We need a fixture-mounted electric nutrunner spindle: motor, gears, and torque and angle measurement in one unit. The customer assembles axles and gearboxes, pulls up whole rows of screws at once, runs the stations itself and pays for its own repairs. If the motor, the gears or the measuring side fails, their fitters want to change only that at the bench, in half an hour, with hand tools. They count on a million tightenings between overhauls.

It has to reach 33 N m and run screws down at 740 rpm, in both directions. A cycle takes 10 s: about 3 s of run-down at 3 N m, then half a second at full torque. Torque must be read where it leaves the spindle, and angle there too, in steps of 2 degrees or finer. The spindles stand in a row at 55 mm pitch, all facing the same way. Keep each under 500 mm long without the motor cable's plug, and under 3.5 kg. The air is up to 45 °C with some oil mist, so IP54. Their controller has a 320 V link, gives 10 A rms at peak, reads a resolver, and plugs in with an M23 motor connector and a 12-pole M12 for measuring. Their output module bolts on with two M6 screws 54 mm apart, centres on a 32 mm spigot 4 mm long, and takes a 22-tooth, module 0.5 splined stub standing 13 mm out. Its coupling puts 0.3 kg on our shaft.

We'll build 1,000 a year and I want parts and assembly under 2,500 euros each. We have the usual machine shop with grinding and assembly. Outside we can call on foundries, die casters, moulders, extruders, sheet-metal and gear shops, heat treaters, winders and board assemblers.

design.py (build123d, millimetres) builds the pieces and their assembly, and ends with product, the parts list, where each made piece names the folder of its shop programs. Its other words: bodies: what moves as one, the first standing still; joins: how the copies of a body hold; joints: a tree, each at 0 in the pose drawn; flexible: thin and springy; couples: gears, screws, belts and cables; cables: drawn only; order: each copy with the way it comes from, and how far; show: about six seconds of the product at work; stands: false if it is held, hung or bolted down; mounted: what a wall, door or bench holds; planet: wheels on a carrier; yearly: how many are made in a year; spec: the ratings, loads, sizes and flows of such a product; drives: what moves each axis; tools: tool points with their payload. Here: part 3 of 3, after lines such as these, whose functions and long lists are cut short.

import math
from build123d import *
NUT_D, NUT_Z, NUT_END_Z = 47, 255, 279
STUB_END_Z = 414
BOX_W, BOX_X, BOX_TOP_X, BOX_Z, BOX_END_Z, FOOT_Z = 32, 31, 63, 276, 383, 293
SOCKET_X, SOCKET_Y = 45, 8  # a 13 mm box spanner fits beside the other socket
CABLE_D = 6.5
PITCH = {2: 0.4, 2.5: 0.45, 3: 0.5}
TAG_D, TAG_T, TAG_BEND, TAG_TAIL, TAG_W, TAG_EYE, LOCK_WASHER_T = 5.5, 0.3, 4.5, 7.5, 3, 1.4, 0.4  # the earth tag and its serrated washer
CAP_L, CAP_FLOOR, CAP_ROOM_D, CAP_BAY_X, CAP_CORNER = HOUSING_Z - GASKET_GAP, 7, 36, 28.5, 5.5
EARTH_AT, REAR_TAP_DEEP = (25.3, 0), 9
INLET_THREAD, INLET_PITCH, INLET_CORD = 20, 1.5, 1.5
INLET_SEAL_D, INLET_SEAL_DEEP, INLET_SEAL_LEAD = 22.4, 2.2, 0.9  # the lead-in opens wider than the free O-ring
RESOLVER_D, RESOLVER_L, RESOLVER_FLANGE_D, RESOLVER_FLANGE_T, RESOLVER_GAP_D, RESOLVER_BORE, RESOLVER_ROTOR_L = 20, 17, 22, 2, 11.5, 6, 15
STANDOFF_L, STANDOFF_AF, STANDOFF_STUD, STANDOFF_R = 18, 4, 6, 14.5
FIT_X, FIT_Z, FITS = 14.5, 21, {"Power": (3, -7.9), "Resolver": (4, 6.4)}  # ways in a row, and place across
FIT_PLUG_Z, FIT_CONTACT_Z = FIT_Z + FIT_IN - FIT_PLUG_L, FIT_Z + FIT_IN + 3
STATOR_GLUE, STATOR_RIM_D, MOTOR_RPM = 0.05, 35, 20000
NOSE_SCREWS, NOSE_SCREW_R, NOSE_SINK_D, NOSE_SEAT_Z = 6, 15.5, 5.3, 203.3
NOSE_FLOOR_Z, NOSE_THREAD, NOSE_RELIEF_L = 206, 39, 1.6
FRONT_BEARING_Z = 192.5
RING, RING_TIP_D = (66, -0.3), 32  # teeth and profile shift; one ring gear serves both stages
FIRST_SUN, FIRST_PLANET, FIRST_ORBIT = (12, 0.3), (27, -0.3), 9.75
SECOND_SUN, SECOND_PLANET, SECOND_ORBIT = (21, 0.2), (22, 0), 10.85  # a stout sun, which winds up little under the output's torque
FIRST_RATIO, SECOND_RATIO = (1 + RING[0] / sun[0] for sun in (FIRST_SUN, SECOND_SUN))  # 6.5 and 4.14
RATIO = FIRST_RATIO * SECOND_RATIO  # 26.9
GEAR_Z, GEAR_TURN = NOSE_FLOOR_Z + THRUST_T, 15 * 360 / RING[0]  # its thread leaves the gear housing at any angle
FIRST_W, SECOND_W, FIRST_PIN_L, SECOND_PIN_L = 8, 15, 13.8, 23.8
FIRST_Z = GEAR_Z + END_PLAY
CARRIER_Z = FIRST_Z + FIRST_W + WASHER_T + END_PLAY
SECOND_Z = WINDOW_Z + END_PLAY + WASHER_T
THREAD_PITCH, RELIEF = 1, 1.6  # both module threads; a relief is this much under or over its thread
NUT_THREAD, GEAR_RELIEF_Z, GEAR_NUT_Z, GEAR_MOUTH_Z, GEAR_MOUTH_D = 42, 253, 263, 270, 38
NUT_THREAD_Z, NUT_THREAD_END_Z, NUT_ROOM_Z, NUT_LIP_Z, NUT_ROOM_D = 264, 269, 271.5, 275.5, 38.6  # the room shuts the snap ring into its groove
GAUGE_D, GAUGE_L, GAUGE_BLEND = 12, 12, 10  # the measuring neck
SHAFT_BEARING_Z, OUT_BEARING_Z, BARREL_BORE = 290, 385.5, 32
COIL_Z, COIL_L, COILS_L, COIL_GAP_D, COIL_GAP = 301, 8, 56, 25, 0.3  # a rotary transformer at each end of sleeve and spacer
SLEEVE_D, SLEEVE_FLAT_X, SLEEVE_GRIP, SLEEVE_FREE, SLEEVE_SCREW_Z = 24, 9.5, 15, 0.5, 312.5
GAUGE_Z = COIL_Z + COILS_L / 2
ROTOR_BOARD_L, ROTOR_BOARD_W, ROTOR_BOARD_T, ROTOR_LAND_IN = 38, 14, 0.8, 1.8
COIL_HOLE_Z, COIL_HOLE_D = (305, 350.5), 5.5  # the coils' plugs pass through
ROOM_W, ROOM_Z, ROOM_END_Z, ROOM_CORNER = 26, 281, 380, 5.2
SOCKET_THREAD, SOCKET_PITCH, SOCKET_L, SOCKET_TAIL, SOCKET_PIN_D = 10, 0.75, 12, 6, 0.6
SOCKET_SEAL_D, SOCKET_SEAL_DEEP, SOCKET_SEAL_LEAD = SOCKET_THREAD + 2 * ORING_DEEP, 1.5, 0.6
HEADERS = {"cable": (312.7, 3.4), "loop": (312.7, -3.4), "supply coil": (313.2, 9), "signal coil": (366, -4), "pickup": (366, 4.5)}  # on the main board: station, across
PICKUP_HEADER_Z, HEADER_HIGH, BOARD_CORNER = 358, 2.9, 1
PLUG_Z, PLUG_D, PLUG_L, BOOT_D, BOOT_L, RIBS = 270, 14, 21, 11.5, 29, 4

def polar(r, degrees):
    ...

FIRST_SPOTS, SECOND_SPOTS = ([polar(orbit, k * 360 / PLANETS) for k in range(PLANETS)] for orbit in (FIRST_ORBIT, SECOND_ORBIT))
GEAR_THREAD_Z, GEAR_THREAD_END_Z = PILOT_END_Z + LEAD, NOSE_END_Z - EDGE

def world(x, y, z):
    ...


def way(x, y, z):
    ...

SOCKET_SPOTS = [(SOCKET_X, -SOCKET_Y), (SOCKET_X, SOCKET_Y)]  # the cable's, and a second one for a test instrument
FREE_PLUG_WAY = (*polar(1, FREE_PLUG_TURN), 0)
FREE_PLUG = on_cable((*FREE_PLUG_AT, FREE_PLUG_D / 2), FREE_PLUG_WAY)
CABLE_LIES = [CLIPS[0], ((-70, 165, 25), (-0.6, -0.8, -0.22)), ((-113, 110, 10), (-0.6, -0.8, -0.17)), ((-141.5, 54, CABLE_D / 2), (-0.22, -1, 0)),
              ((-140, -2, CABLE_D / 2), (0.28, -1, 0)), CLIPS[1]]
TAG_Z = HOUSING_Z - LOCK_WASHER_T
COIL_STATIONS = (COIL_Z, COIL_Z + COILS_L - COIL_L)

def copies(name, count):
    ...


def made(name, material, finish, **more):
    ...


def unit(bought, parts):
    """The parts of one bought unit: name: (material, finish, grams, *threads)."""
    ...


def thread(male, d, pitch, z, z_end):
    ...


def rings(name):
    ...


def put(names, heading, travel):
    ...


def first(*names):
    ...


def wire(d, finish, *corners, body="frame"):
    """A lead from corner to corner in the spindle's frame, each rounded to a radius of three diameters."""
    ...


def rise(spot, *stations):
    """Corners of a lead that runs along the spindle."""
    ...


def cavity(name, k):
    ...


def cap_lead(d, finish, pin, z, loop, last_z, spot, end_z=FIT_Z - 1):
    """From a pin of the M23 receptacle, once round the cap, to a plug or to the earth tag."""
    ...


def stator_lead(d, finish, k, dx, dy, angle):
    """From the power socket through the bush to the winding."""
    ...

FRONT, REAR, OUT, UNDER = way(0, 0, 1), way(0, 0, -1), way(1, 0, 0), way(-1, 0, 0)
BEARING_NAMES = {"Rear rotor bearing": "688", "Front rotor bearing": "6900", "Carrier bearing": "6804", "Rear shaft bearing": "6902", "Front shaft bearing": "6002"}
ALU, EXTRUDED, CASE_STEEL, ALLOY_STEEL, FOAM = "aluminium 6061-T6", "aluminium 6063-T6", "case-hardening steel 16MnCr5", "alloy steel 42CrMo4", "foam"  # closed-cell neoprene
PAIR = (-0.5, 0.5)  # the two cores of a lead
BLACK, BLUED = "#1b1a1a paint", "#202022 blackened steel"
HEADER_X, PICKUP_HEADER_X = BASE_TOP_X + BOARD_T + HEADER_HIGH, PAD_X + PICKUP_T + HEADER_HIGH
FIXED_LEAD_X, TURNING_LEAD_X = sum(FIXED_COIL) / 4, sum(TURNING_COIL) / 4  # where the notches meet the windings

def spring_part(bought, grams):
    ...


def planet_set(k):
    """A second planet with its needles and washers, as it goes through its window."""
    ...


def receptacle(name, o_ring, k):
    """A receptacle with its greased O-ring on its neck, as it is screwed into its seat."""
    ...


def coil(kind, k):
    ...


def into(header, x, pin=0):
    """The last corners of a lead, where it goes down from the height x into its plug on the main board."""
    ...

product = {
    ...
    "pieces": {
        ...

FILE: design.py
        **made("Gear housing", ALLOY_STEEL, BLUED, threads=[thread(True, NOSE_THREAD, THREAD_PITCH, GEAR_THREAD_Z - GEAR_Z, GEAR_THREAD_END_Z - GEAR_Z),
                                                            thread(True, NUT_THREAD, THREAD_PITCH, GEAR_NUT_Z - GEAR_Z, GEAR_MOUTH_Z - GEAR_Z)]),
        **made("First planet", CASE_STEEL, "steel"),
        **made("Second planet", CASE_STEEL, "steel"),
        **made("Thrust washer", "spring steel", "bright steel"),
        **made("First carrier", ALLOY_STEEL, "steel"),
        **made("Second sun", CASE_STEEL, "steel"),
        **made("Output carrier", ALLOY_STEEL, "steel"),
        **made("Ring nut", ALLOY_STEEL, "#35332c phosphated steel", threads=[thread(False, NUT_THREAD, THREAD_PITCH, NUT_THREAD_Z - NUT_Z, NUT_THREAD_END_Z - NUT_Z)]),
        **made("Barrel", "steel C45", BLUED),
        **made("Measuring shaft", "stainless steel 420", "dark steel"),
        **made("Board sleeve", ALU, "anodised aluminium"),
        **made("Coil spacer", ALU, "aluminium"),
        **made("Disc hub", ALU, "aluminium"),
        **made("Angle disc", "stainless steel 304", "stainless steel"),
        **made("Box base", ALU, BLACK),
        **made("Box cover", ALU, BLACK, threads=[{**thread(False, SOCKET_THREAD, SOCKET_PITCH, 0, 0), "from": [SOCKET_SEAL_DEEP, v, SOCKET_X - BOX_X], "to": [ROOM_Z - BOX_Z, v, SOCKET_X - BOX_X]}
                                                 for v in (-SOCKET_Y, SOCKET_Y)]),
        **made("Cover gasket", FOAM, "black foam"),
        **made("Main board", "FR4", "green"),
        **made("Pickup board", "FR4", "green"),
        **made("Rotor board", "FR4", "green"),
        **unit("frameless brushless servo motor 38 x 100, 4 poles, 320 V, 0.45 N m at 3.2 A rms, 1.4 N m peak at 10 A rms, 20000 rpm, with thermistor",
               {"Stator stack": ("laminated silicon steel", "steel", 440), "Stator winding": ("copper, potted", "copper", 150),
                "Rotor magnets": ("neodymium magnets", "nickel", 90), "Rotor sleeve": ("aramid fibre", "black plastic", 2.5)}),
        **unit("frameless resolver size 08, bore 6, 7 V", {"Resolver stator": ("stainless steel, laminations, copper", "stainless steel", 22), "Resolver rotor": ("laminations, copper", "copper", 7)}),
        **unit("rotary transformer 29.9 x 19.5 x 8 in ferrite, notched for its leads, 50 : 75 turns, 12 V, 50 to 500 kHz",
               {"Fixed coil core": ("ferrite", "dark grey", 5.2), "Fixed coil winding": ("copper", "copper", 1.8), "Turning coil core": ("ferrite", "dark grey", 5.3),
                "Turning coil winding": ("copper", "copper", 2)}),
        **unit("foil strain gauge, half bridge for shear, 350 ohm", {"Strain gauge": ("constantan foil on polyimide", "#d08a20 plastic", 0.05)}),
        **unit("fork light barrier, two channels in quadrature, 5 V", {"Light barrier": ("polycarbonate", "black plastic", 0.6)}),
        **unit("M23 hybrid receptacle, 4 power and 8 signal pins, earth pin bonded to the shell, screw-in M20 x 1.5, with flying leads, 400 V, 15 A",
               {"Motor connector shell": ("brass, nickel plated", "nickel", 30, thread(True, INLET_THREAD, INLET_PITCH, INLET_SEAL_DEEP, CAP_FLOOR)),
                "Motor connector insert": ("pa66", "black plastic", 4), "Motor connector contacts": ("brass, gold plated", "gold", 5)}),
        **{f"{name} {side}": {"bought": f"latching {side} housing with crimp contacts, 2 x {ways} ways, pitch 3, {rating}", "material": "pa66", "finish": "black plastic",
                              "grams": round(0.3 * ways, 1), "flexible": True}
           for (name, (ways, _)), rating in zip(FITS.items(), ("600 V, 10 A", "30 V, 2 A")) for side in ("socket", "plug")},
        **unit("hexagon standoff M2.5 x 18, stud 6, 4 across flats, brass",
               {"Standoff": ("brass, nickel plated", "nickel", 2.1, thread(True, 2.5, PITCH[2.5], 0, -STANDOFF_STUD), thread(False, 2.5, PITCH[2.5], STANDOFF_L, STANDOFF_L - STANDOFF_STUD))}),
        **unit("M12 receptacle, 12 pins, screw-in M10 x 0.75, with flying leads, 30 V, 1.5 A",
               {"Box socket shell": ("brass, nickel plated", "nickel", 7, thread(True, SOCKET_THREAD, SOCKET_PITCH, SOCKET_SEAL_DEEP, ROOM_Z - BOX_Z), thread(True, 12, 1, -SOCKET_L, -3.5)),
                "Box socket insert": ("pa66", "black plastic", 0.7), "Box socket contacts": ("brass, gold plated", "gold", 0.7)}),
        **unit("sealing screw cap for an M12 receptacle", {"Socket cap": ("brass, nickel plated", "nickel", 3, thread(False, 12, 1, 0, SOCKET_L - 4.5))}),
        **unit("M12 cable plug, 12 contacts, screened, moulded on, 30 V, 1.5 A",
               {"Cable plug shell": ("brass, nickel plated", "nickel", 11, thread(False, 12, 1, 0, 6.2)), "Cable plug boot": ("polyurethane", "black plastic", 5)}),
        **unit("round cable plug, 12 pins, screened, moulded on, 30 V, 1.5 A", {"Free plug shell": ("brass, nickel plated", "nickel", 11), "Free plug boot": ("polyurethane", "black plastic", 4)}),
        "Marker clip": {"bought": "cable marker tie with a tag holder", "material": "pa66", "finish": "#d9cfae plastic", "grams": 0.5, "flexible": True},
        **unit("insulating collar bush 5.5 x 12", {"Motor lead bush": ("pa66", "white plastic", 0.1)}),
        **unit("insulating collar bush 5.5 x 6.4", {"Coil lead bush": ("pa66", "white plastic", 0.06)}),
        **unit("solder tag M3, tail bent up 90 deg", {"Earth tag": ("brass, tinned", "tin", 0.105)}),
        **unit("serrated lock washer DIN 6798 A, 3.2 x 6 x 0.4", {"Earth washer": ("spring steel", "zinc steel", 0.06)}),
        **unit("needle roller and cage assembly K4x7x7", {"Needle cage": ("bearing steel 100Cr6", "bright steel", 0.5)}),
        **unit("needle roller NRB 4 x 13.8 G2, DIN 5402-3", {"First planet pin": ("bearing steel 100Cr6, 60 HRC", "ground steel", 1.35)}),
        **unit("needle roller NRB 4 x 23.8 G2, DIN 5402-3", {"Second planet pin": ("bearing steel 100Cr6, 60 HRC", "ground steel", 2.35)}),
        **unit("hardened dowel pin 2 m6 x 6, steel, ISO 8734", {"Dowel": ("hardened steel, 60 HRC", "ground steel", 0.15)}),
        **unit("rotary shaft seal 15 x 24 x 5, type A, nbr", {"Lip seal": ("rubber", "black rubber", 3)}),
        # Greased for life: the rotor's bearings have non-contact seals (2RZ), the front shaft bearing rubbing ones (2RS)
        **{f"{name} {side}": {"bought": f"BEARING {size}"} for name, size in BEARING_NAMES.items() for side in ("outer", "inner")},
        "Wave washer": spring_part("wave spring washer for bearing 625 or 688, 15.6 x 12.8 x 0.2, 1.9 high when free, 20 N", 0.098),
        "Nose circlip": spring_part("bore circlip DIN 472 22 x 1, groove 23 x 1.1", 1.1),
        "Gear housing circlip": spring_part("bore circlip without lugs (snap ring SB) 32 x 1.5, groove 33.3 x 1.6", 2.45),
        "Barrel circlip": spring_part("bore circlip DIN 472 32 x 1.2, groove 33.7 x 1.3", 2.3),
        "Shaft circlip": spring_part("shaft circlip DIN 471 15 x 1, groove 14.3 x 1.1", 0.7),
        "Carrier circlip": spring_part("shaft circlip DIN 471 20 x 1.2, groove 19 x 1.3", 1.3),
        "Snap ring": spring_part("shaft circlip without lugs (snap ring SW) 35 x 1.5, groove 33.7 x 1.6", 2.9),
        "Connector O-ring": {"bought": "ORING 20x1.5"},
        "Socket O-ring": {"bought": "ORING 10x1"},
        "Nose O-ring": {"bought": "ORING 37x1"},
        "Barrel O-ring": {"bought": "ORING 35x1"},
        "Cap screw": {"bought": "ISO4762 M3x30"},
        "Clamp screw": {"bought": "ISO4762 M2.5x10"},
        "Plate screw": {"bought": "ISO4762 M2.5x6"},
        "Set screw": {"bought": "ISO4026 M3x3"},
        "Spacer screw": {"bought": "ISO4026 M3x6"},
        "Nose screw": {"bought": "ISO4762 M2.5x10"},
        "Foot screw": {"bought": "ISO4762 M3x6"},
        "Earth screw": {"bought": "ISO7045 M3x6"},
        "Board screw": {"bought": "ISO7045 M2x5"},
        "Cover screw": {"bought": "ISO7045 M3x30", "finish": "zinc steel"},
    },
    "bodies": {
        "frame": ["Motor housing-1"],
        "output": ["Measuring shaft-1", "Output carrier-1", *copies("Second planet pin", 3), *copies("Thrust washer", 9)[3:], "Carrier bearing inner-1", "Carrier circlip-1",
                   "Rear shaft bearing inner-1", "Front shaft bearing inner-1", "Shaft circlip-1", *copies("Strain gauge", 2), *coil("Turning", 1), *coil("Turning", 2),
                   "Board sleeve-1", "Rotor board-1", "Disc hub-1", "Angle disc-1", *copies("Set screw", 2)],
        "rotor": ["Rotor shaft-1", "Rotor magnets-1", "Rotor sleeve-1", *copies("Balance ring", 2), "Resolver rotor-1", "Rear rotor bearing inner-1", "Front rotor bearing inner-1"],
        "first carrier": ["First carrier-1", "Second sun-1", *copies("First planet pin", 3), *copies("Thrust washer", 3)],
        **{f"first planet {k}": [f"First planet-{k}", f"Needle cage-{k}"] for k in (1, 2, 3)},
        **{f"second planet {k}": [f"Second planet-{k}", f"Needle cage-{k + 3}", f"Needle cage-{k + 6}"] for k in (1, 2, 3)},
    },

    "joins": [
        # A flange sealant that parts again, between faces that screws hold together
        ["End plate-1", "Motor housing-1", "glue"], ["Motor nose-1", "End plate-1", "glue"], ["Box base-1", "Barrel-1", "glue"],
        ["Stator stack-1", "Motor housing-1", "glue"], ["Rotor magnets-1", "Rotor shaft-1", "glue"], ["Resolver rotor-1", "Rotor shaft-1", "glue"],
        *[[balance, "Rotor shaft-1", "glue"] for balance in copies("Balance ring", 2)],
        ["Bearing plate-1", "Motor housing-1", "press"], ["Dowel-1", "Bearing plate-1", "press"],
        *[join for name in FITS for join in ([f"{name} socket-1", "Socket plate-1", "snap"], [f"{name} plug-1", f"{name} socket-1", "snap"])],
        ["Rear rotor bearing inner-1", "Rotor shaft-1", "press"], ["Front rotor bearing inner-1", "Rotor shaft-1", "press"],
        ["Carrier bearing inner-1", "Output carrier-1", "press"], ["Rear shaft bearing inner-1", "Measuring shaft-1", "press"], ["Front shaft bearing inner-1", "Measuring shaft-1", "press"],
        *[[part, "First carrier-1", "press"] for part in ("Second sun-1", *copies("First planet pin", 3))],
        *[[pin, "Output carrier-1", "press"] for pin in copies("Second planet pin", 3)],
        ["Lip seal-1", "Barrel-1", "press"], ["Motor lead bush-1", "Bearing plate-1", "glue"], *[[bush, "Box base-1", "glue"] for bush in copies("Coil lead bush", 2)],
        *[[core, carrier, "glue"] for kind, carrier in (("Fixed", "Coil spacer-1"), ("Turning", "Board sleeve-1")) for core in copies(f"{kind} coil core", 2)],
        *[[gauge, "Measuring shaft-1", "glue"] for gauge in copies("Strain gauge", 2)],
        ["Rotor board-1", "Board sleeve-1", "glue"], ["Angle disc-1", "Disc hub-1", "glue"], ["Light barrier-1", "Pickup board-1", "solder"],
    ],
    "joints": [
        *[{"name": name, "type": "hinge", "on": "frame", "moves": name, "at": world(0, 0, z), "axis": FRONT} for name, z in (("output", OUT_BEARING_Z), ("rotor", FRONT_BEARING_Z), ("first carrier", CARRIER_Z))],
        *[{"name": f"{stage} planet {k + 1}", "type": "hinge", "on": carrier, "moves": f"{stage} planet {k + 1}", "at": world(*spot, z), "axis": FRONT}
          for stage, carrier, spots, z in (("first", "first carrier", FIRST_SPOTS, FIRST_Z + FIRST_W / 2), ("second", "output", SECOND_SPOTS, SECOND_Z + SECOND_W / 2)) for k, spot in enumerate(spots)],
    ],
    "couples": [
        {"follows": "first carrier", "drive": "output", "ratio": SECOND_RATIO, "between": ["Second sun-1", "Second planet-1"], "planet": True},
        {"follows": "rotor", "drive": "first carrier", "ratio": FIRST_RATIO, "between": ["Rotor shaft-1", "First planet-1"], "planet": True},
        *[{"follows": f"{stage.lower()} planet {k}", "drive": carrier, "ratio": -RING[0] / teeth, "between": [f"{stage} planet-{k}", "Gear housing-1"], "planet": True}
          for stage, carrier, teeth in (("First", "first carrier", FIRST_PLANET[0]), ("Second", "output", SECOND_PLANET[0])) for k in (1, 2, 3)],
    ],
    # The motor's 0.45 and 1.4 N m, through 26.9 : 1 at 90 %, give 10.9 and 33.9; the controller stops at 33
    "drives": [{"joint": "output", "by": ["Stator stack-1", "Rotor magnets-1"], "rated": 10.9, "peak": 33, "speed": round(MOTOR_RPM / RATIO * 360 / 60)}],
    "tools": [{"on": "Measuring shaft-1", "at": world(0, 0, STUB_END_Z), "payload_kg": 0.3}],  # the coupling of an output module: the fixture carries the rest
    # Supply, all from the tightening controller in its cabinet, whose stop circuit cuts the amplifier:
    #   servo amplifier, 320 V link, 3.2 A rms steady and 10 A rms at peak, fused in the cabinet: M23 connector, three phase leads of 0.75 mm2, power plug and socket, stator;
    #   an earth lead to its own stud on bare metal
    #   resolver input, 7 V 50 mA: M23 connector, six-core lead, resolver plug and socket, resolver;  thermistor input, 5 V 1 mA: M23 connector, twin lead, power plug and socket, winding
    #   measuring input, 12 V 0.2 A: twelve-core cable (supply, and pairs for torque, both angle channels and I2C), box socket, main board J1 and its fuse; the second socket lies in parallel, on J5
    #   main board: J2 drives the supply coil, J3 reads the signal coil, J4 feeds the pickup with 5 V 19 mA and reads its two channels
    #   rotor board, 3.3 V 20 mA from the supply coil: feeds and reads the gauge bridge, and drives the signal coil
    # Each receptacle is screwed in with its leads hanging free; the box's then have their contacts pushed into their plugs. Service loops let cap and cover lie beside the spindle, plugged in
    "cables": [
        {"d": CABLE_D, "finish": "black rubber", "through": [["frame", world(*SOCKET_SPOTS[0], PLUG_Z - PLUG_L - BOOT_L + 4), REAR], *[["frame", point, heading] for point, heading in CABLE_LIES],
                                                             ["frame", list((FREE_PLUG * Pos(0, 0, 4)).position), FREE_PLUG_WAY]]},
        cap_lead(1.5, "blue plastic", 7, 26, [(15.5, 8.5, 17.5), (-8.5, 3.5, 22), (-19, 3.5, 4.5), (-3, -13, 15)], 4.5, cavity("Power", 0)),
        cap_lead(1.5, "red plastic", 6, 12.5, [(12.5, 6.5, 29), (-10, 7, 19), (-23.5, 0, 29.5), (2, -11, 8)], 8, cavity("Power", 4)),
        cap_lead(1.5, "yellow plastic", 8, 13, [(9, 11, 11), (-0.5, 18, 24), (-13, -1.5, 13.5), (-2, -8.5, 8.5)], 8, cavity("Power", 2)),
        cap_lead(1.2, "white plastic", 5, 23.5, [(8.5, -17, 23.5), (9, 7.5, 21.5), (-11.5, 0.5, 23), (0.5, -9, 11)], 8.5, cavity("Power", 1)),
        cap_lead(1.5, "grey plastic", 1, 19.5, [(-2, -3, 26.5), (-8.5, 2.5, 15.5), (-4.5, 16.5, 12), (11, 16.5, 8.5)], 8, cavity("Resolver", 1)),
        cap_lead(1.5, "green plastic", 3, 15, [(-4, -5.5, 20.5), (2.5, -19.5, 23), (8.5, -3, 8), (14.5, 2, 10.5)], 5.5, (EARTH_AT[0], TAG_BEND), TAG_Z - TAG_TAIL),
        stator_lead(1.5, "blue plastic", 0, 0, -1.3, -14), stator_lead(1.5, "red plastic", 4, 1.3, 0, 2), stator_lead(1.5, "yellow plastic", 2, 0, 1.3, 22), stator_lead(1.2, "white plastic", 1, -1.4, 0, -5),
        wire(1.5, "grey plastic", (*polar(RESOLVER_D / 2, 75), 33), *rise((13.5, 15.5), 32, 43), *rise(cavity("Resolver", 1), 43, FIT_CONTACT_Z)),
        *[wire(2.4, "grey plastic", *rise((SOCKET_X, side * SOCKET_Y), BOX_Z + SOCKET_TAIL, 285), (51, side * 4, 293), (59.5, side * 4, 303), *rise((59.5, side * 10.8), 320, 355),
               (46.4, -HEADERS[header][1], 355), *into(header, 46.4)) for side, header in ((-1, "cable"), (1, "loop"))],
        *[wire(0.6, "red plastic", (FIXED_LEAD_X, pin, COIL_HOLE_Z[0]), *rise((27, pin), COIL_HOLE_Z[0], 328), (31.5, pin, 328), (31.5, pin - 3, 302.5), (42.5, pin - 3, 302.5), (42.5, pin - 9, 309.5),
               *into("supply coil", 42.5, pin)) for pin in PAIR],
        *[wire(0.6, "yellow plastic", (FIXED_LEAD_X, pin, COIL_HOLE_Z[1] + 1.2), *rise((27, pin), COIL_HOLE_Z[1] + 1.2, 334), (31.5, pin, 334), *rise((31.5, pin + 4), 346, 372.5), (42.5, pin + 4, 372.5),
               *into("signal coil", 42.5, pin)) for pin in PAIR],
        *[wire(0.6, f"{colour} plastic", (PICKUP_HEADER_X, pin, PICKUP_HEADER_Z), (32.5, pin, PICKUP_HEADER_Z), *rise((32.5, pin - 4.5), 368, 372.5), (42.5, pin - 4.5, 372.5), *into("pickup", 42.5, pin))
          for colour, pin in (("red", -1.5), ("black", -0.5), ("white", 0.5), ("green", 1.5))],
        *[wire(0.6, "copper", (TURNING_LEAD_X, 0, z + COIL_L / 2), *rise((SLEEVE_FLAT_X + ROTOR_BOARD_T + 0.4, 0), z + COIL_L / 2 + side, GAUGE_Z - side * (ROTOR_BOARD_L / 2 - ROTOR_LAND_IN)), body="output")
          for z, side in zip(COIL_STATIONS, (1, -1))],
        wire(0.6, "copper", (GAUGE_D / 2 + 0.3, 0, GAUGE_Z), (SLEEVE_FLAT_X, 0, GAUGE_Z), body="output"),
        wire(0.6, "copper", (-GAUGE_D / 2 - 0.6, 0, GAUGE_Z), *[(*polar(GAUGE_D / 2 + 1.6, a), GAUGE_Z) for a in (150, 90, 45)], (7, 1.5, GAUGE_Z), (SLEEVE_FLAT_X, 1.5, GAUGE_Z), body="output"),
    ],
    "order": [
        {"group": "rotor", "steps": [first("Rotor shaft-1"), put("Balance ring-1", REAR, 160), put(["Rotor magnets-1", "Rotor sleeve-1"], REAR, 155), put("Balance ring-2", REAR, 55),
                                     put(rings("Rear rotor bearing"), REAR, 30)]},
        {"group": "plate", "steps": [first("Bearing plate-1"), put("Dowel-1", OUT, 10), put("Motor lead bush-1", REAR, 20), put("Wave washer-1", FRONT, 10)]},
        {"group": "sockets", "steps": [first("Socket plate-1"), put([f"{name} socket-1" for name in FITS], FRONT, 10)]},
        {"group": "nose", "steps": [first("Motor nose-1"), put(rings("Front rotor bearing"), FRONT, 30), put("Nose circlip-1", FRONT, 25), put("Nose O-ring-1", FRONT, 15),
                                    put("@rotor", REAR, 35)]},
        receptacle("Motor connector", "Connector O-ring", 1),
        {"group": "cap", "steps": [first("Rear cap-1"), put("@motor connector 1", REAR, 20)]},
        {"group": "first stage", "steps": [first("First carrier-1"), put("Second sun-1", FRONT, 10), put(copies("First planet pin", 3), REAR, 10), put(copies("Thrust washer", 3), REAR, 12),
                                           put(copies("Needle cage", 3), REAR, 12), put(copies("First planet", 3), REAR, 12)]},
        *[planet_set(k) for k in (1, 2, 3)],
        {"group": "second stage", "steps": [first("Output carrier-1"), *[put(f"@planet set {k + 1}", way(*spot, 0), 15) for k, spot in enumerate(SECOND_SPOTS)], put(copies("Second planet pin", 3), REAR, 30)]},
        {"group": "gearbox", "steps": [first("Gear housing-1"), put("Gear housing circlip-1", FRONT, 30), put(rings("Carrier bearing"), FRONT, 30), put("Gear housing circlip-2", FRONT, 25),
                                       put("@second stage", REAR, 60), put("Carrier circlip-1", FRONT, 25), put("@first stage", REAR, 50), put("Barrel O-ring-1", FRONT, 8)]},
        {"group": "sleeve", "steps": [first("Board sleeve-1"), put(coil("Turning", 1), REAR, 12), put(coil("Turning", 2), FRONT, 12)]},
        {"group": "cartridge", "steps": [first("Coil spacer-1"), put(coil("Fixed", 1), REAR, 12), put(coil("Fixed", 2), FRONT, 12)]},
        {"group": "shaft", "steps": [first("Measuring shaft-1"), put("Strain gauge-1", OUT, 10), put("Strain gauge-2", UNDER, 10), put("@sleeve", FRONT, 120), put("Rotor board-1", OUT, 10),
                                     put("Disc hub-1", FRONT, 60), put(copies("Set screw", 2), UNDER, 10), put("Angle disc-1", FRONT, 55)]},
        {"group": "pickup", "steps": [first("Pickup board-1"), put("Light barrier-1", UNDER, 10)]},
        *[receptacle("Box socket", "Socket O-ring", k) for k in (1, 2)],
        {"group": "cover", "steps": [first("Box cover-1"), *[put(f"@box socket {k}", REAR, 15) for k in (1, 2)]]},
        {"group": "transducer", "steps": [
            first("Barrel-1"), put(rings("Rear shaft bearing"), FRONT, 115), put("@cartridge", FRONT, 105), put("Spacer screw-1", UNDER, 10),
            put("@shaft", FRONT, 155), put("Barrel circlip-1", FRONT, 35), put(rings("Front shaft bearing"), FRONT, 35), put("Barrel circlip-2", FRONT, 25),
            put("Shaft circlip-1", FRONT, 25), put("Lip seal-1", REAR, 35), put("Ring nut-1", REAR, 35), put("Snap ring-1", REAR, 30),
            put("Box base-1", OUT, 20), put(copies("Foot screw", 3), OUT, 25), put(copies("Coil lead bush", 2), OUT, 20),
            put("@pickup", OUT, 30), put(copies("Board screw", 2), OUT, 20),
            put("Main board-1", OUT, 15), put(copies("Board screw", 6)[2:], OUT, 15), put("Cover gasket-1", OUT, 15), put("@cover", OUT, 25), put(copies("Cover screw", 2), OUT, 40)]},
        first("Motor housing-1"), put(["Stator stack-1", "Stator winding-1"], REAR, 150), put("@plate", REAR, 30), put("End plate-1", FRONT, 10), put("@nose", FRONT, 175),
        put(copies("Nose screw", NOSE_SCREWS), FRONT, 30), put("Resolver rotor-1", REAR, 20), put("Resolver stator-1", REAR, 20),
        put("Resolver clamp-1", REAR, 20), put(copies("Clamp screw", 3), REAR, 25), put(copies("Standoff", 2), REAR, 25), put("@sockets", REAR, 20), put(copies("Plate screw", 2), REAR, 15),
        put("Cap gasket-1", REAR, 35), put("Earth washer-1", REAR, 30), put("Earth tag-1", REAR, 30), put("Earth screw-1", REAR, 35), put([f"{name} plug-1" for name in FITS], REAR, 12),
        put("@cap", REAR, 40), put(copies("Cap screw", 4), REAR, 60), put("Thrust plate-1", FRONT, 15), put("@gearbox", FRONT, 20), put("@transducer", FRONT, 25),
        put("Socket cap-1", REAR, 12), put(["Cable plug shell-1", "Cable plug boot-1"], REAR, 12), put(["Free plug boot-1", "Free plug shell-1"], [0, 0, 1], 20), put(copies("Marker clip", 2), [0, 0, 1], 20),
    ],
    # One tightening cycle: find the screw, run it down, pull it up slowly, ease off, and undo
    "show": [{"move": {"output": -45}, "seconds": 0.6}, {"move": {"output": 1080}, "seconds": 2.2, "steady": True}, {"move": {"output": 1170}, "seconds": 1.4},
             {"move": {"output": 1160}, "seconds": 0.4}, {"move": {"output": 0}, "seconds": 1.6}],
    "stands": False,
    "mounted": ["Barrel-1"],  # by its two lugs, through the output module to the fixture
    "spec": {"grams": 2850, "ip": 54, "volts": 320,  # the mass is an estimate: 2.7 to 2.9 kg for the stack, and the cable
             "loads": [{"joint": "output", "newton_metres": 33}]},
}
